Hello,

We build overhead cranes and fit out fabrication halls. Between two crane bays there is usually a gap that no hook can cross. We need a battery-powered, rail-guided transfer cart to carry loads across it, about 20 a year. It travels sideways, long side first.

The payload is 20 t, set down by crane within 100 mm of the deck's middle. The deck must be at least 4.8 m across the track and 3.0 m along it, and no higher than 620 mm above the rail. Over everything, the cart may take up 6.1 m by 4.1 m. It should weigh under 7 t, so that a hall crane can lift it out. Slings must pull free, with 80 mm under the load. Tall loads are lashed at the deck's ends.

The track is fixed: two rails sunk flush in the floor, heads 51 mm wide and 3,250 mm apart between their inner faces. Inside each is a groove 45 mm wide and 30 mm deep. A run is up to 40 m, level within 3 mm per metre.

We want at least 18 m/min loaded, and 4 hours of loaded travel on a charge. Our chargers give 48 V and 50 A. Battery gas must be vented to EN 62485-3.

People walk in these halls. The cart has to stop for a person or load in its way, within 200 mm of the stop signal, and needs an emergency stop at every corner. The driver works from beside it or from across the bay. A dead cart must be towable even when it stands against a wall or dock. There is grinding dust everywhere, and the battery must be serviceable with a load on the deck.

Our shop is a steel fabricator. The laser bed takes 4 m by 2 m, and we have no machine that can mill or bore a whole welded frame.

Regards

# The design

**What the loads come to**

I allow 6 t for the cart, so 26 t rolls. With the load 100 mm off centre both ways, the worst wheel carries about 71 kN on even rails. At 3 mm per metre, a rail can be 7 mm out over the wheelbase. Were the frame too stiff to follow, one wheel would hang free and the worst would carry 133 kN, with 126 MPa in its axle. How far the frame twists must be worked out before release. For rolling drag, flange rub and slope I take 1.2% of the weight, or 3.1 kN. Starting at 0.1 m/s² adds 2.6 kN, 5.7 kN in all.

**A cart wider than its wheelbase**

The wheels stand 3,300 mm apart across the track and 2,400 mm along it, so the cart tends to skew. The flanges have 10 mm of play each way. One side can therefore lead by about 27 mm (20/2,400 × 3,300) before the flanges hold it.

Driving one rail only would press the flanges on the rails all the time. One motor with a cross shaft keeps both sides turning together, but can't allow for unequal wheels: 0.2 mm on a 350 mm diameter grows to 23 mm over 40 m. I use two drives on the control side's wheels, one per rail, with encoders. The controllers can be trimmed to the wheels.

**Beams over the rails, shallow girders between**

Two box beams, 250 mm wide and 412 mm deep between the wheels, run along the travel over the rails. Four girders cross between them at 800 mm pitch. Girders as deep as the beams would be stiffer, but would block the space for the battery. Mine are 211 mm deep under the deck, and their underside is 327 mm above the rail.

If the two middle girders alone carry 20 t at mid-span, 100 mm off centre, one takes 5/8 of it and sees 101 kN m. With 800 mm of deck acting as the upper flange, the lower flange reaches about 145 MPa; S235 yields at 235. The beam is weakest where its webs step up to 211 mm over the wheel: 71 kN × 0.152 m over the webs' 148,000 mm³ is 73 MPa.

The deck is 12 mm plate in three pieces, none over 3,500 × 1,880 mm, to suit the laser bed. The seams lie over ribs. Its widest bay is 590 mm, between the last rib and the beam. With the load off centre, one bearer can take about 35% of it, 68 kN. Under a bearer 1,000 mm long, a strip of deck there would see 68 N/mm × 590 × 4/27 / 24 = 248 MPa, past the yield of S235. The girders that the bearer crosses relieve the plate, but a proof load must show how far. The deck plates are therefore S355, which yields at 355 MPa.

Four loose pine bearers, all 120 mm high, leave room for slings. With one row at 95 mm, a flat load would tilt by about 0.7°, and could touch the stop hoods at the deck's corners. Each is longer than the girder pitch. One is cut away underneath for a sling, so its two feet must stand over girders.

**Wheels set true without machining the frame**

Boring the axle lines in the finished frame is ruled out. Each wheel instead runs between two ductile iron bearing boxes in a bent corner seat. The wheel load goes up through a pad in compression, not through the screws. The 28 mm pads are faced loose, welded in on a jig, spotted through the lined-up boxes, then drilled and tapped. Shim packs of 0.5 to 3.5 mm set the wheel square and level.

The wheels are cast 42CrMo4, turned, hardened and ground. On a 51 mm head the nominal pressure is 71,000 / (350 × 51) = 4 MPa. The axle is 42CrMo4, 90 mm at the wheel: 35.5 kN × 120 mm gives 4.3 kN m, or 67 MPa with the keyway cut away. Two 22216 spherical roller bearings carry it. The inner one locates; the outer floats 1.5 mm each way. Lip seals keep grinding dust out.

**Drive and brakes**

Each driven wheel needs 3.1 kN × 0.175 / 2 = 270 N m steadily and 500 N m at the start. A 1.5 kW motor gives 9.5 N m; through 80:1 at 91% that is 690 N m rated and 1,380 peak. The reducer is rated at 1,500 N m. At 1,500 rpm the cart runs at 20.6 m/min.

The reducer hangs on the axle, with a torque arm to the box beam. At peak torque the rubber bush takes 1,380 / 0.43 = 3.2 kN. Slots let the arm follow the shimmed axle; their length lies across the load.

A spring-applied 16 N m brake sits on each motor. Together they give 2 × 16 × 80 / 0.175 = 14.6 kN, or 0.56 m/s² on 26 t. The cart stops in 105 mm, plus 17 mm while the springs apply. One lever behind the front end's hatch releases both brakes by cable. That end lies beside the track, where a wall or dock across it can't cover the hatch.

**Battery under a loaded deck**

A hatch in the deck would lie under the load. Four 12 V, 210 Ah blocks therefore sit in a drawer that rolls 1,220 mm out through the skirt. The pole fuse passes 12 mm under the girders. Rubber strips and two clamp bars hold the blocks.

Loaded travel takes about 1.5 kW: 3.1 kN × 0.34 m/s, plus losses and controls. 80% of 10.1 kWh lasts 5.4 hours. Gas rises under the deck and leaves by 50 mm holes in girders and side channels. Over the battery, each girder and channel has four between two ribs, 78 cm².

**Stopping and control**

Three laser scanners on each long face stop travel toward that side. Limit switches need floor cams 280 mm outside each rail's middle. The corner stops, the pendant's and the radio's work through a two-channel safety relay, which removes motor torque and sets the brakes. The corner stops sit in steel hoods on the deck, 610 mm above the floor. In the skirts they would be at 267 to 315 mm, where one must stoop; ISO 13850 asks for at least 600. The hoods are 85 mm high, so a load on the bearers clears them by 35 mm. A pendant serves the driver beside the cart, a radio the one across the bay.

**Cables and grease lines**

Most signal leads run in steel conduits through ribs and under girders. Screwed ties hold grease lines, drive leads and release cables. Each bearing box has its own line to a nipple behind an end hatch.

**How the shop makes it**

At 20 a year, nearly all of the frame is laser-cut plate, bent where needed, and sawn section, with no press tools. One sand casting serves all eight bearing boxes. Axles, spacers and covers are turned. Motors, reducers, brakes, slides, hinges, controls and batteries are bought.

**Assembly and service**

The frame is welded on its back, drilled for the boxes and painted. Complete wheel sets go in next and are shimmed. Only then are the torque arms tightened on their reducers, so that their bushes sit unstrained. Control box, battery, skirts, scanners and stop hoods follow. All gear in the control box is reached from the front with one panel off.

**Check against the brief**

- Payload 20 t: to be tested with a proof load; the deck between its ribs is the doubtful place.
- Size: met, 5,500 × 3,680 mm over the buffers.
- Deck: met, 5,500 × 3,500 mm, 550 mm above the rail. The stop hoods stand outside the 4.8 × 3.0 m asked for.
- Mass under 7 t: met on an estimate of 6 t; weigh the first cart. If two of the four lifting lugs carry it all, each eye sees 29.4 kN / (2 × 19 × 20 mm²) = 39 MPa. The spreader frame that keeps the slings upright is still to be drawn.
- Sling room: met, 120 mm.
- Lashing: not yet met. Each end has one eye, for pulls up to 6 kN. Stopping pushes a 20 t load with (14.6 kN / 0.91 + 3.1 kN) × 20/26 = 14.7 kN, as gear losses and drag help the brakes, and a run into the buffers pushes harder. Each end therefore needs two eyes near its corners, their strength worked out for the tallest load in such a run. The buyer has yet to name that load's height.
- Track: met for gauge and grooves; flanges reach 20 mm down and need at most 40 mm of groove width. How well the frame follows uneven rails is still to be worked out.
- Speed: met, 20.6 m/min.
- Running time: met by calculation, 5.4 h.
- Charger: met, a 48 V, 50 A socket.
- Gas: 78 cm² of holes; to be confirmed with the charger's finishing current.
- Stop within 200 mm: 122 mm calculated for the loaded cart; the empty cart's stop is still open, and both are to be tested.
- Stopping for people and loads: not yet met, and to be tested. The scanners look 300 and 450 mm above the rail and miss anything lower, and their safety rating is still to be settled. Safety-rated scanners must join them, low enough to see a person lying down, while these stay for loads that jut out higher; the place of the low ones beside the buffers has to be worked out.
- Emergency stop at each corner: met, 610 mm above the floor, for loads that end short of the hoods. Where a load overhangs the corner, one must reach in under its edge, so that case stays open. The buyer has yet to say how far loads overhang; the stops would then have to stand out past them.
- Control from beside: met, by the pendant. From across the bay: the radio receiver is fitted; its hand transmitter is still to be chosen and its range tested.
- Towing: the release is reachable as long as the front end, beside the track, is free. A rigid tow frame, a loose piece that isn't drawn, goes with each cart, as a sling can't hold back a cart with its brakes released, and a pull on one lug would skew it. Its cross tube, 60 × 60 × 4 mm, has a fork at each end, pinned to the two lugs of a long face. The forks hold it 70 mm in front of the pins, clear of the middle scanner. Two legs of the same tube meet at an eye 1,500 mm in front of it. At a pull of 10 kN, against the 5.7 kN of a loaded start, each leg takes 5 × 2,059 / 1,500 = 6.9 kN, or 8 MPa. Pulling by the lifting lugs, against the drag of the gears, is to be tested.
- Battery service under load: met where 1.2 m is free in front of the battery's long face; against a wall, the cart must be moved first.
- Dust: seals and gaskets fitted; to be tested.
- Shop limits: met; the largest plate is 3,500 × 1,880 mm on a bed of 4 × 2 m, and the welded frame is only drilled and tapped.

The empty cart's stop is also open. The brakes would need a friction of 0.5 on its driven wheels, so these will slide in an emergency stop. Even at a friction of 0.1 it stops in 120 + 17 mm, but sliding wears flats on the wheels. The safety relay should let the controllers slow the cart before the brakes close; that delay must be worked out within the 200 mm.

The model that follows doesn't have the low scanners and the corner lashing eyes yet. To be done next:

1. Choose and place the scanners; release waits for this.
2. Work out and draw the lashing eyes; release waits for these too.
3. Work out the frame's twist on uneven rails, for which release waits too, and the empty cart's stop.

design.py (build123d, millimetres) builds the pieces and their assembly, and ends with product, the parts list, where each made piece names the folder of its shop programs. Its other words: bodies: what moves as one, the first standing still; joins: how the copies of a body hold; joints: a tree, each at 0 in the pose drawn; stops: copies that meet at the end of a range; couples: gears, screws, belts and cables; rolls: how it runs on the floor; cables: drawn only; order: each copy with the way it comes from, and how far; show: about six seconds of the product at work; along: threaded on before the wire is fixed; carries: the load of its use; yearly: how many are made in a year; spec: the ratings, loads, sizes and flows of such a product; drives: what moves each axis; tools: tool points with their payload; unit: two parts of one bought reducer or screw. Part 1 of 4:

FILE: design.py
"""Broadside rail transfer cart: 20 t, battery powered, two synchronised drives. It travels along x; the control face looks to +x."""

import math

from build123d import *


# ---------------------------------------------------------------- Main sizes
LENGTH, WIDTH = 5500, 3500
TREAD_D, FLANGE_D = 350, 390
AXLE_Z = FLANGE_D / 2  # the flange tips, which run in grooves beside the sunken rails, are at z = 0
RAIL = AXLE_Z - TREAD_D / 2  # head of the rails, which belong to the building
DECK_TOP, DECK_T, DECK_R = RAIL + 550, 12, 15
UNDER = DECK_TOP - DECK_T
AXLE_X = 1200
BEAM_Y = 1650  # the buffers stand over the rails

SKIRT_T = 4
SKIRT_LOW, SKIRT_TOP, SKIRT_CLIP = RAIL + 100, UNDER - 2, 45
FACE_X, FACE_Y = WIDTH / 2 - 10, LENGTH / 2 - 20
BACK_X, BACK_Y = FACE_X - SKIRT_T, FACE_Y - SKIRT_T
LONG_END = BACK_Y - 2
LUG_Y, NOTCH_W, NOTCH_LOW, NOTCH_R = 1410, 260, 405, 30
EYE_X, EYE_NOTCH_W, EYE_NOTCH_LOW = 30, 120, 443
LAMP_X, LAMP_Y, LAMP_Z, LAMP_HOLE = 1555, 2515, 295, 100
BUTTON_U, BUTTON_PITCH, BUTTON_Z = 2570, 62, 357
# Each corner's emergency stop sits in a hood on the deck, lower than the bearers: length, width, height; its middle; the stop's height
HOOD, HOOD_X, HOOD_Y, HOOD_STOP = (70, 76, 85), 1673, 2570, 60
HOOD_FOOT, HOOD_PITCH, HOOD_SET, HOOD_LEAD, STOP_LEAD_Z = 62, 100, 17, 20, 400  # screws and lead lie HOOD_SET outside the hood's middle
PANEL_HOLE = 22.5  # IEC 60947-5-1 hole for 22 mm controls, 22.3 once painted
SCANNER_Z, MID_SCANNER_Z, MID_SCANNER_SET, WINDOW = 320, 470, 30, (110, 95)
SCREW_Z, LUG_SCREW_Z, STAY_Z, POST_Z = 512, 338, 200, 205
BEAM_SCREW, POST_SCREW, STAY_X = 30, 30, 1165
POST, POST_LOW, CLEAT_L = (60, 60, 8), 175, 60
CORNER_CLEAT = POST[0] + CLEAT_L / 2  # each corner post stands between two cleats
CLEATS = {"control": (580, BACK_Y - CORNER_CLEAT), "plain": (400, BACK_Y - CORNER_CLEAT),
          "front": (575, BACK_X - CORNER_CLEAT), "rear": (575, BACK_X - CORNER_CLEAT)}
HATCH_TOP, HATCH_GAP, LATCH_SET = 392, 3, 50
# face: hinge edge, free edge, lower edge, heights of the hinges, height of the latch
HATCHES = {
    "plain": (1090, 440, SKIRT_LOW, (170, 280), 240),
    "control": (-740, -385, 168, (215, 345), 275),
    "front": (980, 300, SKIRT_LOW, (170, 280), 245),
    "rear": (-980, -300, SKIRT_LOW, (170, 280), 245),
}
BOX_CUT = 292  # half the width of the control box's opening
POCKET, POCKETS = (322, 236), [(-2160, 385), (750, 355), (1080, 397), (2140, 412)]
# length, width, height; middle along x and y. All are equally high, so that a flat load lies level and clears the stop hoods.
BEARERS = {
    "Short bearer": (1000, 80, 120, -755, 880),
    "Long bearer": (1350, 90, 120, 745, 880),
    "Notched bearer": (980, 80, 120, -725, -1070),
    "Heavy bearer": (1100, 90, 120, 885, -1180),
}
BEARER_RELIEF = (520, 25, 15)  # length, depth, corner

# ---------------------------------------------------------------- Frame
DECK_MIDDLE = 1880  # three plates, butt welded over ribs
PLATE_T, SNIPE = 10, 15
BEAM_W, BEAM_DEPTH, FLANGE_T, BEAM_LIP = 250, 400, 12, 10
BEAM_LOW = UNDER - BEAM_DEPTH
BUFFER_PLATE_T, NOSE_LOW = 20, 130
BEAM_END = BACK_X - BUFFER_PLATE_T
BELLY_X, HORN_X, POCKET_X, NOSE_X = 900, 985, 1470, 1640
DIAPHRAGM_X, VENT_HOLE = (-880, -400, 0, 400, 880), 60
SEAT, FOOT_T, FOOT_END, FOOT_W, SEAT_BOLT, SEAT_BOLT_PITCH = 110, 30, 134, 76, 114, 38
PAD_L, PAD_W, PAD_T = 200, 90, 28
SHIM, SHIM_T = (194, 72), 2  # the shim packs, from 0.5 to 3.5 thick, set each wheel square and level
PAD_FACE = SEAT + SHIM_T
SEAT_T, SEAT_R, SEAT_W, SEAT_LEG, WHEEL_SLOT, WHEEL_SLOT_END = 12, 20, 360, 240, 136, 165
SEAT_BACK = PAD_FACE + PAD_T + SEAT_T
SWEEP_X, SWEEP_T, SWEEP_BLADE, SWEEP_GAP, SWEEP_STEP, SWEEP_TOP = 1600, 20, 110, 10, 160, 280  # the blade is as wide as the wheel
SWEEP_W, SWEEP_SHOULDER = 320, RAIL + 40  # its shoulders guard the feet of the bearing boxes
GIRDER_LOW = AXLE_Z + SEAT_BACK
GIRDER_X, GIRDER_W, GIRDER_T = (-AXLE_X, -400, 400, AXLE_X), 200, 15
GIRDER_L = 2 * BEAM_Y - BEAM_W
FLANGE_HOLE_X = 55
EDGE_X, EDGE_Y, CHANNEL = 1600, 2600, (140, 60, 8)
EDGE_LOW, CHANNEL_Z = UNDER - CHANNEL[0], UNDER - CHANNEL[0] / 2
OUTRIGGER_FROM = BEAM_Y + BEAM_W / 2
OUTRIGGER_L = EDGE_Y - OUTRIGGER_FROM
CORNER_CHANNEL_L = EDGE_Y + CHANNEL[1] - OUTRIGGER_FROM
END_CHANNEL_L = 2 * EDGE_X
RIB_Y, BAY = (0, 470, -470, DECK_MIDDLE / 2, -DECK_MIDDLE / 2, 2200, -2200), 800
LUG_T, LUG_R, LUG_EYE, LUG_EYE_X, LUG_TOP, LUG_LOW = 20, 35, 32, 1770, 545, 315  # the eyes stand clear of the deck's edge, for a spreader frame
LUG_X, LUG_PLATE_W = EDGE_X + CHANNEL[1] + PLATE_T, 340
CLEAT_DROP = UNDER - SCREW_Z
EYE_PLATE, EYE_SET, LASHING_EYE = (130, 125), 20, (40, 100, 18)  # the eye: reach, height, hole
BRACKET_T, BRACKET_R, STAY_W, STAY_T, STAY_R = 6, 8, 50, 10, 12
STAY_FOOT = [(0, 245), (0, 165)]
STAY_LINE, STRUT_LINE = [(-260, GIRDER_LOW), (-170, GIRDER_LOW), *STAY_FOOT], [(-125, EDGE_LOW), (-55, EDGE_LOW), *STAY_FOOT]
STRUTS = {"plain": (350, -400), "control": (325, -325), "front": (235, -500), "rear": (-235, 500)}  # they back the skirts against a kick
GAS_Y, GAS_Z, GAS_HOLE = (560, 660, 760, 860, 1020, 1120), 520, 50  # charging gas leaves under the deck: EN 62485-3 asks for 78 cm2
GREASE_X, GREASE_Z, GREASE_PITCH, GREASE_BLOCK = 640, 365, 45, (190, 20, 345)  # width, thickness, lower edge
PIPE_D, PIPE_WALL, PIPE_HOLE = 50, 4, 52
TRUNK_X, TRUNK_Z, TRUNK_L, TRUNK_FROM = 1480, 480, 640, (920, 1670)
TRUNK_HOLE_Z = TRUNK_Z - (PIPE_HOLE - PIPE_D) / 2  # the conduit is welded where it lies in its holes while the frame is on its back
CROSS_Z, SIGNAL_PIPE, POWER_PIPE = GIRDER_LOW - PIPE_D / 2, (-1250, 120, 1800), (-150, -330, 1450)  # start along x, y, length
SADDLE_PITCH, SADDLE_DRAW, BUSH_LIP, BUSH_GRIP = 80, 1, 3, 12
# Grease lines, drive cables and release cables hang in ties, which are screwed under seats, outriggers and girders
SEAT_TIE_X, SEAT_TIE_Y, OUTRIGGER_TIE_Y, MOTOR_TIE_Y, LEAD_TIE_Y = 195, 160, 180, 600, 900
MID_CABLE_U, MID_CABLE_HOLE, SCANNER_BRACKET = 230, 20, (120, 45, 46)
LAMP_PLATE, LAMP_PLATE_SHIFT, LAMP_PCD = (190, 200), (0, 25), 114
# The roller runs 280 outside the rail's middle. A floor cam 80 wide and 45 high meets it, and nothing else, over 13 of side play each way.
SWITCH_X, SWITCH_Z, SWITCH_W, SWITCH_OUT, SWITCH_SCREWS = 1520, 165, 70, 100, 30
SWITCH_LINE = [(420, 0), (350, 0), (270, SWITCH_OUT), (115, SWITCH_OUT)]  # height, and distance from the box beam's web
CHARGE_X, CHARGE_Y, CHARGE_Z, CHARGE_W, CHARGE_T = 1655, -570, 290, 220, 6
CHARGE_LINE = [(-50, EDGE_LOW), (0, EDGE_LOW), (0, 172)]
CHARGE_PITCH, CHARGE_HOLE, CHARGE_SCREWS = 110, 50, 56
GAUGE_Z, GAUGE_D, GAUGE_DEEP = 214, 52, 45
# The brake release lies behind the front hatch, beside the track, where no dock or wall can cover it.
RELEASE_X, RELEASE_Y, RELEASE_Z, RELEASE_PLATE = 440, -2650, 240, (-55, 80, 195)  # the lever's pivot; its plate's sides and lower edge
RELEASE_WAY, RELEASE_HOLE, RELEASE_SCREWS, RELEASE_PASS = 32, 38, [(-35, 16), (60, -16)], (620, 330)  # its cables pass the box beam here

# ---------------------------------------------------------------- Wheel sets; z runs along the axle toward the middle of the cart
HUB, WHEEL_BORE, WHEEL_PRESS, WHEEL_KEY = 60, 90, 0.08, (25, 14, 100, 9, 5.4)  # DIN 6885: width, height, length, depth in shaft and hub
RIM, WHEEL_FLANGE, WHEEL_WEB, HUB_R, RIM_R = 55, 20, 20, 78, 142  # the tread runs on a 24 kg/m rail, head 51 wide, gauge 3250
WHEEL_DRAFT, WHEEL_FILLET, FLANGE_R, FLANGE_SLOPE = 5, 12, 6, 3
BOX_AT, BOX_HALF, BOSS_R, BOX_DRAFT, BOX_FILLET, BOX_STOCK, FOOT_CLIP = 120, 45, 90, 1.5, 10, 3, 28
BEARING_D, BEARING_OD, BEARING_W = 80, 140, 33  # 22216 spherical roller bearing
JOURNAL_D, FLOAT = BEARING_D + 0.02, 1.5  # m6; the outer bearing floats by this each way
COLLAR_D, SEAL_OD, SEAL_W, SEAL_BACK, LIP_D = 100, 120, 12, -33, 106
CLIP_GROOVE, CLIP_SLOT, CLIP_T, CLIP_PLAY, AXLE_TAIL = 76.5, 2.65, 2.5, 0.1, 10  # DIN 471, 80 x 2.5
SHOULDER = BOX_AT - BEARING_W / 2
SPACER_L, SPACER_BORE = SHOULDER + FLOAT - HUB, JOURNAL_D - 0.06  # shrunk on, so that it turns with the axle under its seal
COVER_T, COVER_PCD, SPIGOT_D, COVER_BORE = 12, 160, 139.9, 126
LOCATING_SPIGOT = BOX_HALF - BEARING_W / 2 - 0.1
FLOATING_SPIGOT = BOX_HALF - BEARING_W / 2 - 2 * FLOAT
LAND_D, LAND_SEAL_OD, LAND_SEAL_W, LAND_LIP_D = 70, 90, 10, 76
BELLY_R, CAST_BOSS_R, GREASE_WAY = BOSS_R + 6, BOSS_R + 2, 4
RELIEF_PCD = 108  # old grease leaves by a valve in each cover, which opens at 0.35 bar at the most; the seals bear 0.5
SPOT_D, SEAT_HOLE = 34, 24  # room for the shims to move the box
STUB_D, STUB_FROM, HOLLOW_L, STUB_KEY = 60, 190, 190, (18, 11, 140, 7, 4.4)
STUB_END, STUB_TAP = STUB_FROM + HOLLOW_L - 2, (36, 46)
WASHER_D, WASHER_T, LOCK_T = 78, 12, 3.4

# ---------------------------------------------------------------- Drives
RATIO, MOTOR_RPM, MOTOR_NM, GEAR_EFFICIENCY = 80, 1500, 9.5, 0.91
CASE_FROM, CASE_TO, CASE_R, CASE_TAIL, INPUT_X = 200, 370, 125, -300, -145
HOLLOW_D, GEAR_R, GEAR_FROM, GEAR_TO, SLEEVE_R = 85, 110, 235, 295, 34.8
MOTOR_FLANGE, MOTOR_PCD, MOTOR_SPIGOT, MOTOR_SHAFT, MOTOR_TAIL = (200, 12), 165, 130, (24, 50), (20, 108)  # IEC B5
MOTOR_R, MOTOR_L, ROTOR_R, ROTOR_SPAN = 70, 260, 42, (50, 210)
MOTOR_BOX = (115, 90, 110, 200)  # reach, width, from, to
BRAKE_D, BRAKE_L, BRAKE_PCD, BRAKE_HUB, BRAKE_STACK = 128, 57.4, 112, 34, (9, 9, 7, 0.2)
BRAKE_ARM, BRAKE_ABUTMENT = 140, 90  # the release cable pulls at this radius, and its sheath ends at this height
ENCODER_D, ENCODER_L, ENCODER_PLATE, ENCODER_COLLAR = 58, 38, 2, (16, 44)
ARM_T, ARM_BOLTS, ARM_EYE_X, ARM_EYE_R, ARM_HALF = 12, [(x, y) for x in (-215, -270) for y in (-45, 45)], -430, 36, 68
ARM_SLIDE, ARM_WASHER_T = 4, 2.5  # the arm slides so far each way on the reducer, to follow the shimmed axle; its load lies across the slots
BUSH_OD, BUSH_ID, BUSH_L, BOSS_D, BOSS_TAP = 40, 16, 40, 50, (31, 37)
BUSH_WASHER_T = 3  # none, one or two lie between bush and boss, as the gauge was set
BUSH_AT, BUSH_SEAT = CASE_FROM - ARM_T / 2, BUSH_OD - 0.04
BOSS_FACE = BUSH_AT - BUSH_L / 2 - BUSH_WASHER_T
BOSS_L = BOSS_FACE - BEAM_W / 2

# ---------------------------------------------------------------- Battery
# The tray is a drawer on two slides. It rolls out through the hatch of the plain face, and unplugs itself as it leaves.
BLOCK, BLOCK_GAP, BLOCK_ROOM, POLE_X, POLE_Y, POLE_H = (522, 240, 218), 6, 7, 215, 70, 12  # the blocks scatter by 2
TRAY_X, TRAY_Y, TRAY_FLOOR, TRAY_T, TRAY_R = -1080, -762, 79, 6, 6
TRAY_END, TRAY_IN = BLOCK[0] + BLOCK_ROOM + BLOCK_GAP / 2, BLOCK[1] + BLOCK_ROOM + BLOCK_GAP / 2
TRAY_SIDE, TRAY_HIGH, TRAY_REACH, HAND_HOLE = 170, 220, 615, (30, 140, 583)  # the hand hole: width, length, place
SLIDE, SLIDE_WALL, SLIDE_FRONT, SLIDE_Z, SLIDE_TRAVEL = (1650, 80, 30), 11, -1690, 155, 1220
SLIDE_SCREWS, TRAY_SCREWS = (40, 190, 360, 790, 1210, 1600), (140, 300, 500, 720, 920, 1080)  # from the slide's front end
SLIDE_HOLE, TRAY_HOLE = 12, 10  # ISO 273 coarse
SLIDE_Y, SLIDE_LEG = TRAY_IN + TRAY_T + SLIDE[2], 160
PLUG_Y, PLUG_BODY, PLUG_PIN, PLUG_SCREWS, PLUG_WAYS = 150, (60, 80, 30), (14, 28), 62, 25  # PLUG_Y is from the tray's middle
PLUG_X, PLUG_Z = TRAY_X + TRAY_REACH, TRAY_FLOOR + TRAY_HIGH
POLE_FUSE, POLE_TONGUE = (80, 34, 26), (20, 3)
# Two bars, bolted hard on posts, press each block down with about 0.7 kN through foam; rubber strips fill the play round the blocks.
CLAMP_X, CLAMP_BAR, CLAMP_HOLE, CLAMP_WASHER_T = 225, (40, 15, 560), 11, 1.6  # the bars lie between the valve caps and the pole fuse
CLAMP_POST, CLAMP_POST_LOW, CLAMP_PAD, CLAMP_PAD_FITTED = (30, 20), 126, (40, 440, 10), 6  # heights are from the tray's floor
CLAMP_Y, CLAMP_Z = TRAY_IN + TRAY_T + CLAMP_POST[1] / 2, BLOCK[2] + CLAMP_PAD_FITTED
PACKING, PACKING_Z = (440, 35, BLOCK_GAP), 140  # on the walls they lie above the tray bolts, and stand higher than their heads

# ---------------------------------------------------------------- Control box: welded tight, and worked on from the front with its panel off
BOX_T, BOX_R, BOX_BACK, BOX_FRONT, BOX_SIDE, BOX_LOW, BOX_TOP = 2, 2, 1414, 1734, 255, 113, 386
BOX_FLANGE, BOX_BOLT_Y, BOX_BOLT_X, PANEL_HALF, PANEL_TOP, LID_LIP, CLINCH_HOLE = 288, 274, (1450, 1690), 285, 364, 20, 5.4
PANEL_SCREW_Y, PANEL_SCREW_Z = 273, (124, 239, 354)
HANGER, HANGER_FROM, HANGER_TO, HANGER_TAP = (40, EDGE_LOW - BOX_TOP - BOX_T), AXLE_X + PLATE_T / 2, 1710, (15, 20)
CONTROL_Y, CONTROL_Z = (-105, -35, 35, 105), 280
PENDANT_Y, PENDANT_Z, HOLSTER_H, HOLSTER_IN, HOLSTER_DEEP, HOLSTER_EAR = 195, 202, 36, 33, 62, 56
HOLSTER_OPEN, HOLSTER_PITCH, PENDANT_GLAND = 34, 20, (150, 332)
ANTENNA_AT = (242, 330)
BACK_T, DOORWAY, GASKET_T, GASKET_FITTED = 5, (250, 135, 344), 3, 2  # the doorway: half its width, lower and upper edge
FRAME_BACK = BOX_FRONT - GASKET_FITTED - BOX_T
CHASSIS, CHASSIS_X, CHASSIS_SCREWS = (170, 480, 8), 1630, [(x, y) for x in (-77, 77) for y in (-60, 30)]
CHASSIS_Z = BOX_LOW + BOX_T + CHASSIS[2]
ENTRY, ENTRY_CUT, ENTRY_SCREWS, ENTRY_X, ENTRY_Z, BACK_ENTRY = (150, 62, 8), (120, 46), (136, 46), 1600, 300, (140, 175)
POWER_WAYS, MOTOR_WAY, SIGNAL_WAYS = [(x, -10) for x in (-48, -30, 24, 44)], (-8, -10), [(14 * k - 49, 13) for k in range(8)]
GEAR_FOOT = 5
# on the floor: foot along x and y, its place on the mounting plate, its screws
CONTROLLER = ((150, 120), [(0, 175), (0, -175)], [(x, y) for x in (-67, 67) for y in (-52, 52)])
CONTACTOR = ((110, 60), [(0, 75)], [(-47, 0), (47, 0)])
FUSE = ((130, 34), [(0, -5), (0, -50)], [(-57, 0), (57, 0)])  # main fuse, charge fuse
BUSBAR = ((130, 26), [(0, -92)], [(-57, 0), (57, 0)])
RESISTOR = ((104, 24), [(0, 28)], [(-44, 0), (44, 0)])
DIN_Z, DIN_L, DIN_SCREWS = 305, 490, (-236, 236)  # on the back wall: EN 60715 top-hat rail, 35 x 7.5
# across the rail, along it, height; place along y
MODULES = {"Branch fuse": (80, 18, 65, -220), "Key relay": (85, 18, 65, -194), "Converter": (125, 40, 113, -158), "Safety relay": (100, 45, 115, -108),
           "PLC": (100, 95, 80, -34), "Radio receiver": (90, 54, 60, 44), "Terminal strip": (48, 125, 42, 138)}
BOARD, BOARD_AT, BOARD_HOLES, BOARD_LIFT = (150, 92, 1.6), (-40, 186), [(x, y) for x in (-69, 0, 69) for y in (-40, 40)], 10
BOARD_INPUTS, BOARD_OUTPUTS, BOARD_EDGE = (-50, -22), (-42, -14, 14, 42), 39  # terminals along the two long edges

# ---------------------------------------------------------------- Bought fittings
BUFFER_D, BUFFER_L = 100, 100
SCANNER, SCANNER_EARS, SCANNER_BAND, SCANNER_CABLE = (72, 72, 68), 88, 18, 12
PIVOT, HINGE_OPEN, HINGE_NECK = (45, 18), 100, 62  # the pivot lies so far beside the opening and behind the face
LATCH_FACE, LATCH_TRAVEL, LATCH_SCREWS, KEEPER = (28, 120), 14, [(-25, -40), (-25, 40)], (42, 60, 12)
TIES = {"Line tie": 6, "Bundle tie": 13, "Motor tie": 16}  # the diameter that each is drawn round
TIE_STRAP, TIE_HEAD, TIE_HOLE, TIE_EYE_T, M6_WASHER_T = (7.6, 1.6), (7.6, 12.8, 11.8), 6.4, 2.2, 1.6
COARSE = {3: 0.5, 4: 0.7, 5: 0.8, 6: 1, 8: 1.25, 10: 1.5, 12: 1.75, 16: 2, 20: 2.5}
CLEAR = {3: 3.4, 4: 4.5, 5: 5.5, 6: 6.6, 8: 9, 10: 11, 12: 13.5, 16: 17.5, 20: 22}
CORE = {3: 2.5, 4: 3.3, 5: 4.2, 6: 5, 8: 6.8, 10: 8.5, 12: 10.2, 16: 14, 20: 17.5}
LUG_TAP, COVER_TAP, NIPPLE_TAP = (15, 20), (16, 21), (9, 13)  # depth of thread and of drill

UP = (Align.CENTER, Align.CENTER, Align.MIN)
DOWN = (Align.CENTER, Align.CENTER, Align.MAX)
SIDES = (1, -1)
CORNERS = [(sx, sy) for sx in SIDES for sy in SIDES]


# ================================================================ Sketch helpers
def outline(corners):
    """A polygon. A third number rounds that corner, or chamfers it if it is negative."""
    with BuildSketch() as sketch:
        Polygon(*[corner[:2] for corner in corners], align=None)
        for x, y, size in (corner for corner in corners if len(corner) == 3):
            vertex = sketch.vertices().sort_by_distance((x, y, 0))[0]
            fillet(vertex, size) if size > 0 else chamfer(vertex, -size)
    return sketch.sketch


def both_sides(half):
    """The corners of an outline that is symmetric about the y axis."""
    return [*half, *[(-x, *rest) for x, *rest in reversed(half)]]


def folded(line, thickness, radius):
    """The section of a bent strip; its metal lies to the right of the line."""
    points = [Vector(*point) for point in line]
    ways = [(b - a).normalized() for a, b in zip(points, points[1:])]
    right = [Vector(way.Y, -way.X) for way in ways]
    near, far = [line[0]], [tuple(points[0] + right[0] * thickness)[:2]]
    for point, before, after, a, b in zip(points[1:], ways, ways[1:], right, right[1:]):
        inside = before.cross(after).Z > 0
        near.append((point.X, point.Y, radius if inside else radius + thickness))
        far.append((*tuple(point + (a + b) * (thickness / (1 + a.dot(b))))[:2], radius + thickness if inside else radius))
    return outline([*near, line[-1], tuple(points[-1] + right[-1] * thickness)[:2], *reversed(far)])


def blind_tap(size, thread, drill, core=None):
    """A blind tapped hole that starts at z = 0 and runs down."""
    r = (core or CORE[size]) / 2
    with BuildPart() as hole:
        revolve(Plane.XZ * outline([(0, 0), (size / 2, 0), (size / 2, -thread), (r, -thread),
                                    (r, -drill), (0, -drill - r * math.tan(math.radians(31)))]), Axis.Z)
    return hole.part


def ring_of(pcd, count, start=0):
    return [(pcd / 2 * math.cos(math.radians(start + 360 / count * k)), pcd / 2 * math.sin(math.radians(start + 360 / count * k)))
            for k in range(count)]


def grid(dx, dy):
    return [(sx * dx / 2, sy * dy / 2) for sx, sy in CORNERS]


def plate(corners, thickness, holes=()):
    """A flat plate about z = 0 with round holes (x, y, diameter)."""
    with BuildPart() as part:
        extrude(outline(corners), thickness / 2, both=True)
        for x, y, d in holes:
            with Locations((x, y)):
                Hole(d / 2)
    return part.part


def oblong(width, height, *corner):
    return [(sx * width / 2, sy * height / 2, *corner) for sx, sy in ((1, 1), (-1, 1), (-1, -1), (1, -1))]


def turned(section):
    with BuildPart() as part:
        revolve(Plane.XZ * outline(section), Axis.Z)
    return part.part


# ================================================================ Frame (upright plates are drawn at their heights above the floor)
def make_deck_middle():
    return plate(oblong(WIDTH, DECK_MIDDLE), DECK_T)


HOOD_SCREWS = [(HOOD_SET, s * HOOD_PITCH / 2) for s in SIDES]


def make_deck_end():
    """Each stop hood is screwed to two tapped holes; its lead passes between them."""
    spots = [(HOOD_SET, 0, HOOD_LEAD), *[(x, y, 8) for x, y in HOOD_SCREWS]]
    return plate(both_sides([(WIDTH / 2, 0), (WIDTH / 2, (LENGTH - DECK_MIDDLE) / 2, DECK_R)]), DECK_T,
                 [(s * (HOOD_X + x), HOOD_Y - DECK_MIDDLE / 2 + y, d) for s in SIDES for x, y, d in spots])


def make_beam_web():
    back, horn = AXLE_X - SEAT_BACK, AXLE_Z - FOOT_END
    half = [(BELLY_X, BEAM_LOW), (HORN_X, horn), (back, horn), (back, GIRDER_LOW, SEAT_R + SEAT_T),
            (POCKET_X, GIRDER_LOW, 40), (NOSE_X, NOSE_LOW), (BEAM_END, NOSE_LOW), (BEAM_END, UNDER)]
    return plate(both_sides(half), PLATE_T, [*[(s * TRUNK_X, TRUNK_HOLE_Z, PIPE_HOLE) for s in SIDES], (*RELEASE_PASS, PIPE_HOLE)])


def make_beam_top():
    return plate(oblong(2 * BEAM_END, BEAM_W - 2 * PLATE_T), FLANGE_T)


def make_beam_bottom():
    return plate(oblong(2 * BELLY_X, BEAM_W + 2 * BEAM_LIP), FLANGE_T)


def make_diaphragm():
    half = BEAM_W / 2 - PLATE_T
    return plate(both_sides([(half, BEAM_LOW, -SNIPE), (half, UNDER - FLANGE_T, -SNIPE)]), PLATE_T, [(0, BEAM_LOW + BEAM_DEPTH / 2, VENT_HOLE)])


def make_wheel_diaphragm():
    half, arch = BEAM_W / 2 - PLATE_T, FLANGE_D + 20
    return plate(both_sides([(WHEEL_SLOT / 2, arch, 20), (WHEEL_SLOT / 2, GIRDER_LOW),
                             (half, GIRDER_LOW, -SNIPE), (half, UNDER - FLANGE_T, -SNIPE)]), PLATE_T)


PAD_HOLES = [(SEAT_BOLT, s * SEAT_BOLT_PITCH / 2) for s in SIDES]
PAD_BACK = PAD_FACE + PAD_T
# the threads of the pads run on through the seat plate
SEAT_TAPS = [Plane(origin=at, z_dir=way) for s in SIDES for x, y in PAD_HOLES
             for at, way in (((x, s * BOX_AT + y, PAD_BACK), (0, 0, 1)), ((-PAD_BACK, s * BOX_AT + y, -x), (-1, 0, 0)))]
SEAT_TIE_TAPS = [(SEAT_TIE_X, s * SEAT_TIE_Y, PAD_BACK) for s in SIDES]


def make_seat_plate():
    """The bent corner seat, about the axle; the wheel passes through its fork."""
    line = [(SEAT_LEG, PAD_BACK), (-PAD_BACK, PAD_BACK), (-PAD_BACK, -FOOT_END)]
    with BuildPart() as seat:
        extrude(Plane.XZ * folded(line, SEAT_T, SEAT_R), SEAT_W / 2, both=True)
        with BuildSketch():
            with Locations((WHEEL_SLOT_END - SEAT_LEG, 0)):
                RectangleRounded(2 * SEAT_LEG, WHEEL_SLOT, 15)
        extrude(amount=SEAT_LEG, both=True, mode=Mode.SUBTRACT)
        with Locations(*SEAT_TAPS):
            Cylinder(20 / 2, SEAT_T, align=UP, mode=Mode.SUBTRACT)
        with Locations(*SEAT_TIE_TAPS):
            Hole(6 / 2)
    return seat.part


def make_seat_pad():
    with BuildPart() as pad:
        with Locations((FOOT_END - PAD_L / 2, 0)):
            Box(PAD_L, PAD_W, PAD_T, align=UP)
        with Locations(*PAD_HOLES):
            Hole(20 / 2)
    return pad.part


def make_seat_shim():
    """A pack of leaves, drawn as one"""
    return plate([(x + FOOT_END - PAD_L / 2, y, r) for x, y, r in oblong(*SHIM, 3)], SHIM_T, [(x, y, CLEAR[20]) for x, y in PAD_HOLES])


def make_rail_sweep():
    """Its neck is welded between the box beam's webs; its blade clears the rail ahead of the wheel."""
    neck = BEAM_W / 2 - PLATE_T
    return plate(both_sides([(SWEEP_BLADE / 2, RAIL + SWEEP_GAP, 10), (SWEEP_BLADE / 2, SWEEP_SHOULDER, 10), (SWEEP_W / 2, SWEEP_SHOULDER, 10),
                             (SWEEP_W / 2, SWEEP_STEP, 10), (neck, SWEEP_STEP), (neck, SWEEP_TOP)]), SWEEP_T)


BUFFER_PLATE_TAPS = [(0, AXLE_Z, 16), (-BEAM_SCREW, SCREW_Z, 8), *[(s * SCANNER_EARS / 2, SCANNER_Z, 5) for s in SIDES]]


def make_buffer_plate():
    return plate(both_sides([(BEAM_W / 2, NOSE_LOW), (BEAM_W / 2, UNDER)]), BUFFER_PLATE_T, [*BUFFER_PLATE_TAPS, (0, SCANNER_Z, 20)])


GAS_HOLES = [s * y for y in GAS_Y for s in SIDES]


def web(length, holes=()):
    return plate(both_sides([(length / 2, GIRDER_LOW + GIRDER_T), (length / 2, UNDER, -SNIPE)]), PLATE_T, holes)


def make_girder_web():
    return web(GIRDER_L, [(y, GAS_Z, GAS_HOLE) for y in GAS_HOLES])


def make_outrigger_web():
    return web(OUTRIGGER_L)


GIRDER_TAPS = [
    *[(FLANGE_HOLE_X, y + s * SADDLE_PITCH / 2, 6) for _, y, _ in (SIGNAL_PIPE, POWER_PIPE) for s in SIDES],
    *[(PLUG_X + PLUG_BODY[0] / 2 - GIRDER_X[1], TRAY_Y + PLUG_Y + s * PLUG_SCREWS / 2, 6) for s in SIDES],
    *[(FLANGE_HOLE_X, s * y, 6) for y in (MOTOR_TIE_Y, LEAD_TIE_Y) for s in SIDES],
]
OUTRIGGER_TAPS = [(FLANGE_HOLE_X, s * OUTRIGGER_TIE_Y, 6) for s in SIDES]


def make_girder_flange():
    return plate(oblong(GIRDER_W, GIRDER_L), GIRDER_T, GIRDER_TAPS)


def make_outrigger_flange():
    return plate(oblong(GIRDER_W, OUTRIGGER_L), GIRDER_T, OUTRIGGER_TAPS)


def make_deck_rib():
    half = (BAY - PLATE_T) / 2
    return plate(both_sides([(half, EDGE_LOW), (half, UNDER, -SNIPE)]), PLATE_T)


def make_edge_rib():
    near, far = PLATE_T / 2, EDGE_X - AXLE_X
    return plate([(near, EDGE_LOW), (far, EDGE_LOW), (far, UNDER, -SNIPE), (near, UNDER, -SNIPE)],
                 PLATE_T, [(TRUNK_X - AXLE_X, TRUNK_HOLE_Z, PIPE_HOLE)])


def channel(length):
    back, leg, wall = CHANNEL
    with BuildPart() as bar:
        extrude(outline(both_sides([(back / 2, 0), (back / 2, leg), (back / 2 - wall, leg), (back / 2 - wall, wall)])), length / 2, both=True)
    return bar.part


def make_side_channel():
    with BuildPart() as bar:
        add(channel(GIRDER_L))
        with Locations(Plane.XZ * Pos(0, MID_CABLE_U)):
            Hole(MID_CABLE_HOLE / 2)
        with Locations(*[Plane.XZ * Pos(GAS_Z - CHANNEL_Z, y) for y in GAS_HOLES]):
            Hole(GAS_HOLE / 2)
    return bar.part


def make_corner_channel():
    return channel(CORNER_CHANNEL_L)


def make_end_channel():
    return channel(END_CHANNEL_L)


def make_lug_plate():
    """It boxes in the side channel behind a lifting lug; x = 0 is the box beam's web."""
    return plate([(0, LUG_LOW - 15), (LUG_PLATE_W, LUG_LOW - 15, 20), (LUG_PLATE_W, UNDER), (0, UNDER)], PLATE_T)


def make_lifting_lug():
    """Its nose reaches out through the notch; its foot stays behind the skirt, and takes a skirt screw."""
    foot, eye = BACK_X - LUG_X, (LUG_EYE_X - LUG_X, LUG_TOP - LUG_R)
    chin = Vector(LUG_R, 0).rotate(Axis.Z, -35) + eye
    with BuildPart() as lug:
        with BuildSketch():
            add(outline([(0, LUG_LOW), (foot, LUG_LOW, 10), (foot, NOTCH_LOW + 5), (chin.X, chin.Y), (eye[0], LUG_TOP), (0, LUG_TOP)]))
            with Locations(eye):
                Circle(LUG_R)
                Circle(LUG_EYE / 2, mode=Mode.SUBTRACT)
        extrude(amount=LUG_T / 2, both=True)
        with Locations(Plane.YZ.offset(foot) * Pos(LUG_SCREW_Z, 0)):
            add(blind_tap(8, *LUG_TAP), mode=Mode.SUBTRACT)
    return lug.part


def angle_section():
    leg, _, wall = POST
    return outline([(0, 0), (leg, 0), (leg, wall), (wall, wall), (wall, leg), (0, leg)])


def make_corner_post():
    with BuildPart() as post:
        extrude(angle_section(), UNDER - POST_LOW)
        for side in (Plane.XZ, Plane.YZ):
            with Locations(side * Pos(POST_SCREW, POST_Z - POST_LOW)):
                Hole(8 / 2)
    return post.part


def make_skirt_cleat():
    """Its x leg hangs behind the skirt; its y leg lies under the deck."""
    with BuildPart() as cleat:
        extrude(angle_section(), CLEAT_L / 2, both=True)
        with Locations(Plane.XZ * Pos(CLEAT_DROP, 0)):
            Hole(8 / 2)
    return cleat.part


def make_eye_plate():
    return plate(both_sides([(EYE_PLATE[0] / 2, UNDER - EYE_PLATE[1], 6), (EYE_PLATE[0] / 2, UNDER)]), PLATE_T)


def make_lashing_eye():
    reach, height, hole = LASHING_EYE
    return plate([(0, UNDER - height), (reach, UNDER - height, reach / 2), (reach, UNDER), (0, UNDER)],
                 PLATE_T, [(reach / 2, UNDER - height / 2, hole)])


def make_skirt_stay():
    with BuildPart() as stay:
        extrude(folded(STAY_LINE, STAY_T, STAY_R), STAY_W / 2, both=True)
        with Locations(Plane.YZ * Pos(STAY_Z, 0)):
            Hole(8 / 2)
    return stay.part


def make_skirt_strut():
    with BuildPart() as strut:
        extrude(folded(STRUT_LINE, STAY_T, STAY_R), STAY_W / 2, both=True)
    return strut.part


def make_slide_hanger():
    """Its three legs are welded under the side channel and two girders; x = 0 is the slide's front end."""
    low, top, half = SLIDE_Z - SLIDE[1] / 2 - 10, SLIDE_Z + SLIDE[1] / 2 + 25, SLIDE_LEG / 2
    legs = [corner for x in (GIRDER_X[1] - SLIDE_FRONT, GIRDER_X[0] - SLIDE_FRONT)
            for corner in ((x + half, top, 30), (x + half, GIRDER_LOW), (x - half, GIRDER_LOW), (x - half, top, 30))]
    back = -EDGE_X - SLIDE_FRONT
    return plate([(0, low, 10), (SLIDE[0], low, 10), (SLIDE[0], top, 10), *legs, (back, top, 30), (back, EDGE_LOW), (0, EDGE_LOW)],
                 PLATE_T, [(x, SLIDE_Z, SLIDE_HOLE) for x in SLIDE_SCREWS])


GREASE_PORTS = [((k - 1.5) * GREASE_PITCH, GREASE_Z) for k in range(4)]


def make_grease_block():
    """Behind an end hatch: each port has a nipple in front, and the line to one bearing box at the back."""
    width, thick, low = GREASE_BLOCK
    return plate(both_sides([(width / 2, low, 10), (width / 2, EDGE_LOW)]), thick, [(x, z, 10) for x, z in GREASE_PORTS])


def pipe(length):
    with BuildPart() as tube:
        Cylinder(PIPE_D / 2, length, align=UP)
        Hole(PIPE_D / 2 - PIPE_WALL)
    return tube.part


def make_trunk_conduit():
    return pipe(TRUNK_L)


def make_signal_conduit():
    return pipe(SIGNAL_PIPE[2])


def make_power_conduit():
    return pipe(POWER_PIPE[2])


def make_box_hanger():
    with BuildPart() as bar:
        with Locations(((HANGER_FROM + HANGER_TO) / 2 - BOX_BACK, 0)):
            Box(HANGER_TO - HANGER_FROM, *HANGER, align=UP)
        with Locations(*[Pos(x - BOX_BACK, 0) * Rot(180, 0, 0) for x in BOX_BOLT_X]):
            add(blind_tap(6, *HANGER_TAP), mode=Mode.SUBTRACT)
    return bar.part


def make_torque_boss():
    with BuildPart() as boss:
        add(turned([(0, 0), (0, -BOSS_L), (BOSS_D / 2, -BOSS_L), (BOSS_D / 2, 0, -1)]))
        add(blind_tap(16, *BOSS_TAP), mode=Mode.SUBTRACT)
    return boss.part


LAMP_TAPS = [(x, y, 5) for x, y in ring_of(LAMP_PCD, 3, 90)]
SCANNER_TAPS = [(s * SCANNER_EARS / 2, 0, 5) for s in SIDES]


def make_lamp_plate():
    dx, dy = LAMP_PLATE_SHIFT
    return plate([(x + dx, y + dy, r) for x, y, r in oblong(*LAMP_PLATE, 10)], PLATE_T, LAMP_TAPS)


def make_scanner_bracket():
    """The scanner sits on z = 0; the bracket's foot lies under the deck."""
    (width, low, foot), top = SCANNER_BRACKET, UNDER - MID_SCANNER_Z
    with BuildPart() as bracket:
        extrude(Plane.YZ * folded([(-low, 0), (top, 0), (top, -foot)], BRACKET_T, BRACKET_R), width / 2, both=True)
        for x, y, d in (*SCANNER_TAPS, (0, 0, SCANNER_CABLE)):
            with Locations((x, y)):
                Hole(d / 2)
    return bracket.part


def make_switch_bracket():
    """Its head lies on the box beam's web, z = 0; its crank carries the switch outside the sweep and the wheel's seat."""
    with BuildPart() as bracket:
        extrude(Plane.YZ * folded(SWITCH_LINE, BRACKET_T, BRACKET_R), SWITCH_W / 2, both=True)
        with BuildSketch(Plane.XY.offset(SWITCH_OUT)):
            with Locations(*[(s * SWITCH_SCREWS / 2, SWITCH_Z) for s in SIDES]):
                SlotOverall(36, 6, rotation=90)  # sets the roller to the floor cam
        extrude(amount=BRACKET_T, mode=Mode.SUBTRACT)
    return bracket.part


CHARGE_TAPS = [(u * CHARGE_PITCH / 2 + s * CHARGE_SCREWS / 2, CHARGE_Z + s * CHARGE_SCREWS / 2) for u in SIDES for s in SIDES]


def make_charge_bracket():
    with BuildPart() as bracket:
        extrude(Plane.XZ * folded(CHARGE_LINE, CHARGE_T, CHARGE_T), CHARGE_W / 2, both=True)
        with Locations(*[Plane.YZ * Pos(s * CHARGE_PITCH / 2, CHARGE_Z) for s in SIDES]):
            Hole(CHARGE_HOLE / 2)
        with Locations(Plane.YZ * Pos(0, GAUGE_Z)):
            Hole(GAUGE_D / 2 + 0.5)
        with Locations(*[Plane.YZ * Pos(*spot) for spot in CHARGE_TAPS]):
            Hole(5 / 2)
    return bracket.part


RELEASE_TAPS = [(x, RELEASE_Z + y, 5) for x, y in RELEASE_SCREWS]


def make_release_plate():
    """It hangs under the front end channel; x = 0 is the lever's pivot."""
    left, right, low = RELEASE_PLATE
    return plate([(left, low, 10), (right, low, 10), (right, EDGE_LOW), (left, EDGE_LOW)], PLATE_T, [*RELEASE_TAPS, (RELEASE_WAY, RELEASE_Z, RELEASE_HOLE)])


# ================================================================ Skirts (u runs to the right, seen from outside)
def skirt_screws(face):
    spots = [(u, SCREW_Z) for u in CLEATS[face]]
    if face in ("plain", "control"):
        spots += [(BEAM_Y - BEAM_SCREW, SCREW_Z), (LUG_Y, LUG_SCREW_Z), (BACK_Y - POST_SCREW, POST_Z)]
    else:
        spots += [(STAY_X, STAY_Z), (BACK_X - POST_SCREW, POST_Z)]
    return [(s * u, z) for u, z in spots for s in SIDES]


def keyed_hole():
    with BuildSketch() as sketch:
        Circle(PANEL_HOLE / 2)
        Rectangle(3.4, 13, align=(Align.CENTER, Align.MIN))
    return sketch.sketch


def opening(u0, u1, z0, z1):
    return outline([(min(u0, u1), z0), (max(u0, u1), z0), (max(u0, u1), z1), (min(u0, u1), z1)])


def skirt(face, u0, u1):
    """The stretch from u0 to u1 of one face's skirt, with its outside at z = 0."""
    long = face in ("plain", "control")
    hinge_edge, free_edge, low, _, _ = HATCHES[face]
    with BuildPart() as part:
        with BuildSketch():
            add(outline(both_sides([(LONG_END if long else FACE_X, SKIRT_LOW, -SKIRT_CLIP), (LONG_END if long else FACE_X, SKIRT_TOP)])))
            add(opening(hinge_edge, free_edge, low, HATCH_TOP), mode=Mode.SUBTRACT)
            with Locations((-LAMP_Y if long else LAMP_X, LAMP_Z)):
                Circle(LAMP_HOLE / 2, mode=Mode.SUBTRACT)
            with Locations(*skirt_screws(face)):
                Circle(10 / 2, mode=Mode.SUBTRACT)
            if long:
                with Locations(*[(s * LUG_Y, NOTCH_LOW) for s in SIDES]):
                    RectangleRounded(NOTCH_W, NOTCH_W, NOTCH_R, align=(Align.CENTER, Align.MIN), mode=Mode.SUBTRACT)
                with Locations((0, MID_SCANNER_Z)):
                    RectangleRounded(*WINDOW, 15, mode=Mode.SUBTRACT)
                with Locations(*[(s * BEAM_Y, 0) for s in SIDES]):
                    with Locations((0, AXLE_Z), (0, SCANNER_Z)):
                        Circle(20 / 2, mode=Mode.SUBTRACT)  # buffer stud and scanner cable
                    with Locations(*[(u, SCANNER_Z) for u, _, _ in SCANNER_TAPS]):
                        Circle(8 / 2, mode=Mode.SUBTRACT)
                with Locations(*[(BUTTON_U + k * BUTTON_PITCH, BUTTON_Z) for k in (-1, 0, 1)]):
                    add(keyed_hole(), mode=Mode.SUBTRACT)
            else:
                with Locations((EYE_X if face == "front" else -EYE_X, EYE_NOTCH_LOW)):
                    RectangleRounded(EYE_NOTCH_W, NOTCH_W, 8, align=(Align.CENTER, Align.MIN), mode=Mode.SUBTRACT)
            if face == "control":
                add(opening(-BOX_CUT, BOX_CUT, SKIRT_LOW, HATCH_TOP), mode=Mode.SUBTRACT)
            add(opening(u0, u1, 0, DECK_TOP), mode=Mode.INTERSECT)
        extrude(amount=-SKIRT_T)
    return part.part


# Each long skirt is two sheets, butt welded above an opening and ground flush
def make_plain_skirt_left():
    return skirt("plain", -FACE_Y, HATCHES["plain"][1])


def make_plain_skirt_right():
    return skirt("plain", HATCHES["plain"][1], FACE_Y)


def make_control_skirt_left():
    return skirt("control", -FACE_Y, -BOX_CUT)


def make_control_skirt_right():
    return skirt("control", -BOX_CUT, FACE_Y)


def make_front_skirt():
    return skirt("front", -FACE_Y, FACE_Y)


def make_rear_skirt():
    return skirt("rear", -FACE_Y, FACE_Y)


def hatch_taps(face):
    hinge_edge, free_edge, _, _, latch_z = HATCHES[face]
    return [(abs(free_edge - hinge_edge) - LATCH_SET + x, latch_z + y, 4) for x, y in LATCH_SCREWS]


def hatch(face):
    """x runs from the hinge edge of the opening to its free edge."""
    hinge_edge, free_edge, low, _, latch_z = HATCHES[face]
    width = abs(free_edge - hinge_edge)
    with BuildPart() as door:
        with BuildSketch():
            add(opening(HATCH_GAP, width - HATCH_GAP, low + HATCH_GAP * (low > SKIRT_LOW), HATCH_TOP - HATCH_GAP))
            with Locations((width - LATCH_SET, latch_z)):
                RectangleRounded(LATCH_FACE[0] + 1, LATCH_FACE[1] + 1, 4, mode=Mode.SUBTRACT)
            with Locations(*[(x, y) for x, y, _ in hatch_taps(face)]):
                Circle(4 / 2, mode=Mode.SUBTRACT)
        extrude(amount=SKIRT_T / 2, both=True)
    return door.part


def make_battery_hatch():
    return hatch("plain")


def make_charge_hatch():
    return hatch("control")


def make_end_hatch():
    return hatch("front")


def make_keeper():
    """The hatch shuts against its front, and the latch's bolt shoots behind it."""
    return plate(oblong(*KEEPER[:2], 4), SKIRT_T)


def make_stop_hood():
    """A bent strip with both ends welded in; the stop sits in the outer one. x = 0 is its middle, and z = 0 the deck."""
    length, width, high = HOOD
    half, wall = width / 2, SKIRT_T
    line = [(-HOOD_FOOT, wall), (-half, wall), (-half, high), (half, high), (half, wall), (HOOD_FOOT, wall)]
    end = outline(both_sides([(half - wall / 2, 0), (half - wall / 2, high - wall / 2, 1.5 * wall)]))
    with BuildPart() as hood:
        extrude(Plane.YZ * folded(line, wall, wall), length / 2, both=True)
        for s in SIDES:
            extrude(Plane.YZ.offset(s * (length - wall) / 2) * end, wall / 2, both=True)
        with Locations(Plane.YZ.offset(length / 2) * Pos(0, HOOD_STOP)):
            Hole(PANEL_HOLE / 2, 2 * wall)
        with Locations(*HOOD_SCREWS):
            Hole(CLEAR[8] / 2)
    return hood.part


def bearer(name):
    length, width, height, _, _ = BEARERS[name]
    with BuildPart() as timber:
        Box(length, width, height, align=UP)
        if name == "Notched bearer":
            with BuildSketch(Plane.XZ):
                RectangleRounded(BEARER_RELIEF[0], 2 * BEARER_RELIEF[1], BEARER_RELIEF[2])  # room for a sling
            extrude(amount=width, both=True, mode=Mode.SUBTRACT)
    return timber.part


def make_short_bearer():
    return bearer("Short bearer")


def make_long_bearer():
    return bearer("Long bearer")


def make_notched_bearer():
    return bearer("Notched bearer")


def make_heavy_bearer():
    return bearer("Heavy bearer")


# ================================================================ Wheel sets
WHEEL_RIM = [(TREAD_D / 2, -RIM, -3), (TREAD_D / 2, RIM - WHEEL_FLANGE, FLANGE_R),
             (FLANGE_D / 2, RIM - WHEEL_FLANGE + FLANGE_SLOPE, FLANGE_R), (FLANGE_D / 2, RIM, FLANGE_R)]


def wheel_dish(side):
    """The cast hollow between hub and rim, from the hub outward."""
    return [(HUB_R, side * HUB), (HUB_R + WHEEL_DRAFT, side * WHEEL_WEB, WHEEL_FILLET),
            (RIM_R - WHEEL_DRAFT, side * WHEEL_WEB, WHEEL_FILLET), (RIM_R, side * RIM)]


def make_wheel():
    width, _, _, _, depth = WHEEL_KEY
    with BuildPart() as wheel:
        add(turned([(WHEEL_BORE / 2, -HUB, -2), *wheel_dish(-1), *WHEEL_RIM, *reversed(wheel_dish(1)), (WHEEL_BORE / 2, HUB, -2)]))
        Box(WHEEL_BORE / 2 + depth, width, 2 * HUB, align=(Align.MIN, Align.CENTER, Align.CENTER), mode=Mode.SUBTRACT)
    return wheel.part


INNER_GROOVE = SHOULDER + BEARING_W + CLIP_PLAY
OUTER_GROOVE = -(HUB + SPACER_L + BEARING_W + CLIP_PLAY)
AXLE_FROM, IDLE_END = OUTER_GROOVE - AXLE_TAIL, INNER_GROOVE + AXLE_TAIL
SEAT_R_PRESS = (WHEEL_BORE + WHEEL_PRESS) / 2
# the outer journal and the wheel seat up to the collar; then the collar and the inner journal
AXLE_OUTER = [(JOURNAL_D / 2, AXLE_FROM, -2), (JOURNAL_D / 2, 1 - HUB, 1.2),
              (SEAT_R_PRESS, 1 - HUB, -2), (SEAT_R_PRESS, HUB, 1.2), (COLLAR_D / 2, HUB, -1)]
AXLE_INNER = [(COLLAR_D / 2, SHOULDER, -2), (JOURNAL_D / 2, SHOULDER, 1.2), (JOURNAL_D / 2, IDLE_END, -2)]
AXLE_STUB = [(LAND_D / 2, IDLE_END, 1.2), (LAND_D / 2, STUB_FROM, -1.5), (STUB_D / 2 - 0.01, STUB_FROM, 1.2), (STUB_D / 2 - 0.01, STUB_END, -2)]
STUB_KEY_AT = STUB_FROM + HOLLOW_L / 2


def axle(section):
    with BuildPart() as shaft:
        add(turned([(0, AXLE_FROM), *section, (0, section[-1][1])]))
        for z in (INNER_GROOVE, OUTER_GROOVE - CLIP_SLOT):
            add(turned([(CLIP_GROOVE / 2, z), (COLLAR_D / 2, z), (COLLAR_D / 2, z + CLIP_SLOT), (CLIP_GROOVE / 2, z + CLIP_SLOT)]),
                mode=Mode.SUBTRACT)
    return shaft.part


def make_idle_axle():
    return axle([*AXLE_OUTER, *AXLE_INNER])


def make_drive_axle():
    with BuildPart() as shaft:
        add(axle([*AXLE_OUTER, *AXLE_INNER, *AXLE_STUB]))
        for (width, _, length, depth, _), d, z in ((WHEEL_KEY, WHEEL_BORE, 0), (STUB_KEY, STUB_D, STUB_KEY_AT)):
            with BuildSketch(Plane.YZ.offset(d / 2 - depth)):
                with Locations((0, z)):
                    SlotOverall(length, width, rotation=90)
            extrude(amount=2 * depth, mode=Mode.SUBTRACT)
        with Locations((0, 0, STUB_END)):
            add(blind_tap(20, *STUB_TAP), mode=Mode.SUBTRACT)
    return shaft.part


def make_spacer():
    return turned([(SPACER_BORE / 2, 0, -0.5), (COLLAR_D / 2, 0, -1), (COLLAR_D / 2, SPACER_L, -2), (SPACER_BORE / 2, SPACER_L, -1)])

BOX_BORE = [(BEARING_OD / 2 + 1, BOX_HALF), (BEARING_OD / 2, BOX_HALF - 1), (BEARING_OD / 2, -BEARING_W / 2), (SEAL_OD / 2, -BEARING_W / 2, -1),
            (SEAL_OD / 2, SEAL_BACK), (LIP_D / 2, SEAL_BACK), (LIP_D / 2, -BOX_HALF)]
COVER_HOLES = ring_of(COVER_PCD, 4)
NIPPLE_SEAT = Plane(origin=(BELLY_R / math.sqrt(2), -BELLY_R / math.sqrt(2), 0), x_dir=(0, 0, 1), z_dir=(1, -1, 0))
# each screw's head bears here, with its shank toward the seat
FOOT_SEATS = [Plane(origin=at, x_dir=(0, 0, 1), z_dir=way) for s in SIDES
              for at, way in (((SEAT_BOLT, SEAT - FOOT_T, s * SEAT_BOLT_PITCH / 2), (0, -1, 0)),
                              ((FOOT_T - SEAT, -SEAT_BOLT, s * SEAT_BOLT_PITCH / 2), (1, 0, 0)))]


def box_casting():
    """The bearing box as cast, without its core; it parts at z = 0."""
    inner, out = SEAT - FOOT_T - BOX_STOCK, SEAT + BOX_STOCK + 1
    meet = math.sqrt(BELLY_R**2 - inner**2)
    with BuildSketch() as section:
        add(outline([(-out, -FOOT_END, 4), (-inner, -FOOT_END, 4), (-inner, -meet), (meet, inner),
                     (FOOT_END, inner, 4), (FOOT_END, out, 4), (-out, out, -FOOT_CLIP)]))
        Circle(BELLY_R)
        fillet([section.vertices().sort_by_distance(corner)[0] for corner in ((-inner, -meet, 0), (meet, inner, 0))], BOX_FILLET)
    with BuildPart() as casting:
        extrude(section.sketch, FOOT_W / 2, both=True, taper=BOX_DRAFT)
        with BuildSketch():
            Circle(CAST_BOSS_R)
        extrude(amount=BOX_HALF + BOX_STOCK, both=True, taper=BOX_DRAFT)
        fillet([edge for edge in casting.edges().filter_by(GeomType.CIRCLE) if edge.is_closed and abs(edge.arc_center.Z) < BOX_HALF], 3)
    return casting.part


def make_bearing_box():
    """The corner box: one casting serves all eight places. Its cover side is +z."""
    with BuildPart() as box:
        add(box_casting())
        with Locations((-SEAT, SEAT, 0)):
            Box(3 * SEAT, 3 * SEAT, 2 * BOX_HALF, align=(Align.MIN, Align.MAX, Align.CENTER), mode=Mode.INTERSECT)
        add(turned([(0, BOX_HALF), *BOX_BORE, (0, -BOX_HALF)]), mode=Mode.SUBTRACT)
        with Locations(*[(x, y, BOX_HALF) for x, y in COVER_HOLES]):
            add(blind_tap(8, *COVER_TAP), mode=Mode.SUBTRACT)
        with Locations(*FOOT_SEATS):
            Cylinder(SEAT_HOLE / 2, FOOT_T, align=DOWN, mode=Mode.SUBTRACT)
            Cylinder(SPOT_D / 2, 6, align=UP, mode=Mode.SUBTRACT)
        with Locations(NIPPLE_SEAT):
            add(blind_tap(10, *NIPPLE_TAP, core=9), mode=Mode.SUBTRACT)
            Cylinder(GREASE_WAY / 2, BELLY_R - BEARING_OD / 2 + 2, align=DOWN, mode=Mode.SUBTRACT)  # to the groove in the outer ring
    return box.part


def cover_outside(spigot):
    return [(COVER_BORE / 2, -spigot), (SPIGOT_D / 2, -spigot, -1), (SPIGOT_D / 2, 0), (BOSS_R, 0), (BOSS_R, COVER_T, -2)]


COVER_ROOM = -4  # floor of the hollow for the axle's end
LAND_SEAL_BACK = COVER_ROOM + LAND_SEAL_W + 1  # the seal goes in from the inside, so that the grease presses it on a shoulder
THROUGH_BORE = [(LAND_LIP_D / 2, COVER_T), (LAND_LIP_D / 2, LAND_SEAL_BACK), (LAND_SEAL_OD / 2, LAND_SEAL_BACK), (LAND_SEAL_OD / 2, COVER_ROOM, -1)]
RELIEF_HOLE = ring_of(RELIEF_PCD, 1, -45)


def cover(spigot, middle):
    with BuildPart() as part:
        add(turned([*cover_outside(spigot), *middle, (COVER_BORE / 2, COVER_ROOM)]))
        with Locations(*COVER_HOLES):
            Hole(CLEAR[8] / 2)
        with Locations(*RELIEF_HOLE):
            Hole(10 / 2)
    return part.part


def make_floating_cover():
    return cover(FLOATING_SPIGOT, [(0, COVER_T), (0, COVER_ROOM)])


def make_locating_cover():
    return cover(LOCATING_SPIGOT, [(0, COVER_T), (0, COVER_ROOM)])


def make_through_cover():
    return cover(LOCATING_SPIGOT, THROUGH_BORE)


def washer(d, bore, thickness):
    with BuildPart() as disc:
        Cylinder(d / 2, thickness, align=UP)
        Hole(bore / 2)
    return disc.part


def make_end_washer():
    return washer(WASHER_D, CLEAR[20], WASHER_T)


def make_torque_arm():
    near, far = ARM_BOLTS[0][0] + 23 + ARM_SLIDE, ARM_BOLTS[-1][0] - 23 - ARM_SLIDE
    with BuildPart() as arm:
        with BuildSketch():
            add(outline([(near, -ARM_HALF, 15), (near, ARM_HALF, 15), (far, ARM_HALF, 30),
                         (ARM_EYE_X, ARM_EYE_R), (ARM_EYE_X, -ARM_EYE_R), (far, -ARM_HALF, 30)]))
            with Locations((ARM_EYE_X, 0)):
                Circle(ARM_EYE_R, mode=Mode.ADD)
                Circle(BUSH_SEAT / 2, mode=Mode.SUBTRACT)
            with Locations(*ARM_BOLTS):
                SlotCenterToCenter(2 * ARM_SLIDE, CLEAR[12], mode=Mode.SUBTRACT)
        extrude(amount=ARM_T)
    return arm.part


# ================================================================ Battery tray and control box
PLUG_TAPS = [(TRAY_REACH - PLUG_BODY[0] / 2, PLUG_Y + s * PLUG_SCREWS / 2) for s in SIDES]


def make_battery_tray():
    """Its floor's upper face is z = 0. The front flange is its handle; the rear one carries the plug."""
    trough = [(-TRAY_IN, TRAY_SIDE), (-TRAY_IN, 0), (TRAY_IN, 0), (TRAY_IN, TRAY_SIDE)]
    ends = [(-TRAY_REACH, TRAY_HIGH), (-TRAY_END, TRAY_HIGH), (-TRAY_END, 0), (TRAY_END, 0), (TRAY_END, TRAY_HIGH), (TRAY_REACH, TRAY_HIGH)]
    with BuildPart() as tray:
        extrude(Plane.YZ * folded(trough, TRAY_T, TRAY_R), TRAY_END - 4 * TRAY_T, both=True)
        extrude(Plane.XZ * folded(ends, TRAY_T, TRAY_R), TRAY_IN - 4 * TRAY_T, both=True)
        with BuildSketch(Plane.XY.offset(TRAY_HIGH)):
            with Locations((-HAND_HOLE[2], 0)):
                SlotOverall(HAND_HOLE[1], HAND_HOLE[0], rotation=90)
            with Locations(*PLUG_TAPS):
                Circle(6 / 2)
        extrude(amount=-TRAY_T, mode=Mode.SUBTRACT)
        with Locations(*[Plane.XZ * Pos(SLIDE_FRONT - TRAY_X + x, SLIDE_Z - TRAY_FLOOR) for x in TRAY_SCREWS]):
            Hole(TRAY_HOLE / 2)
    return tray.part
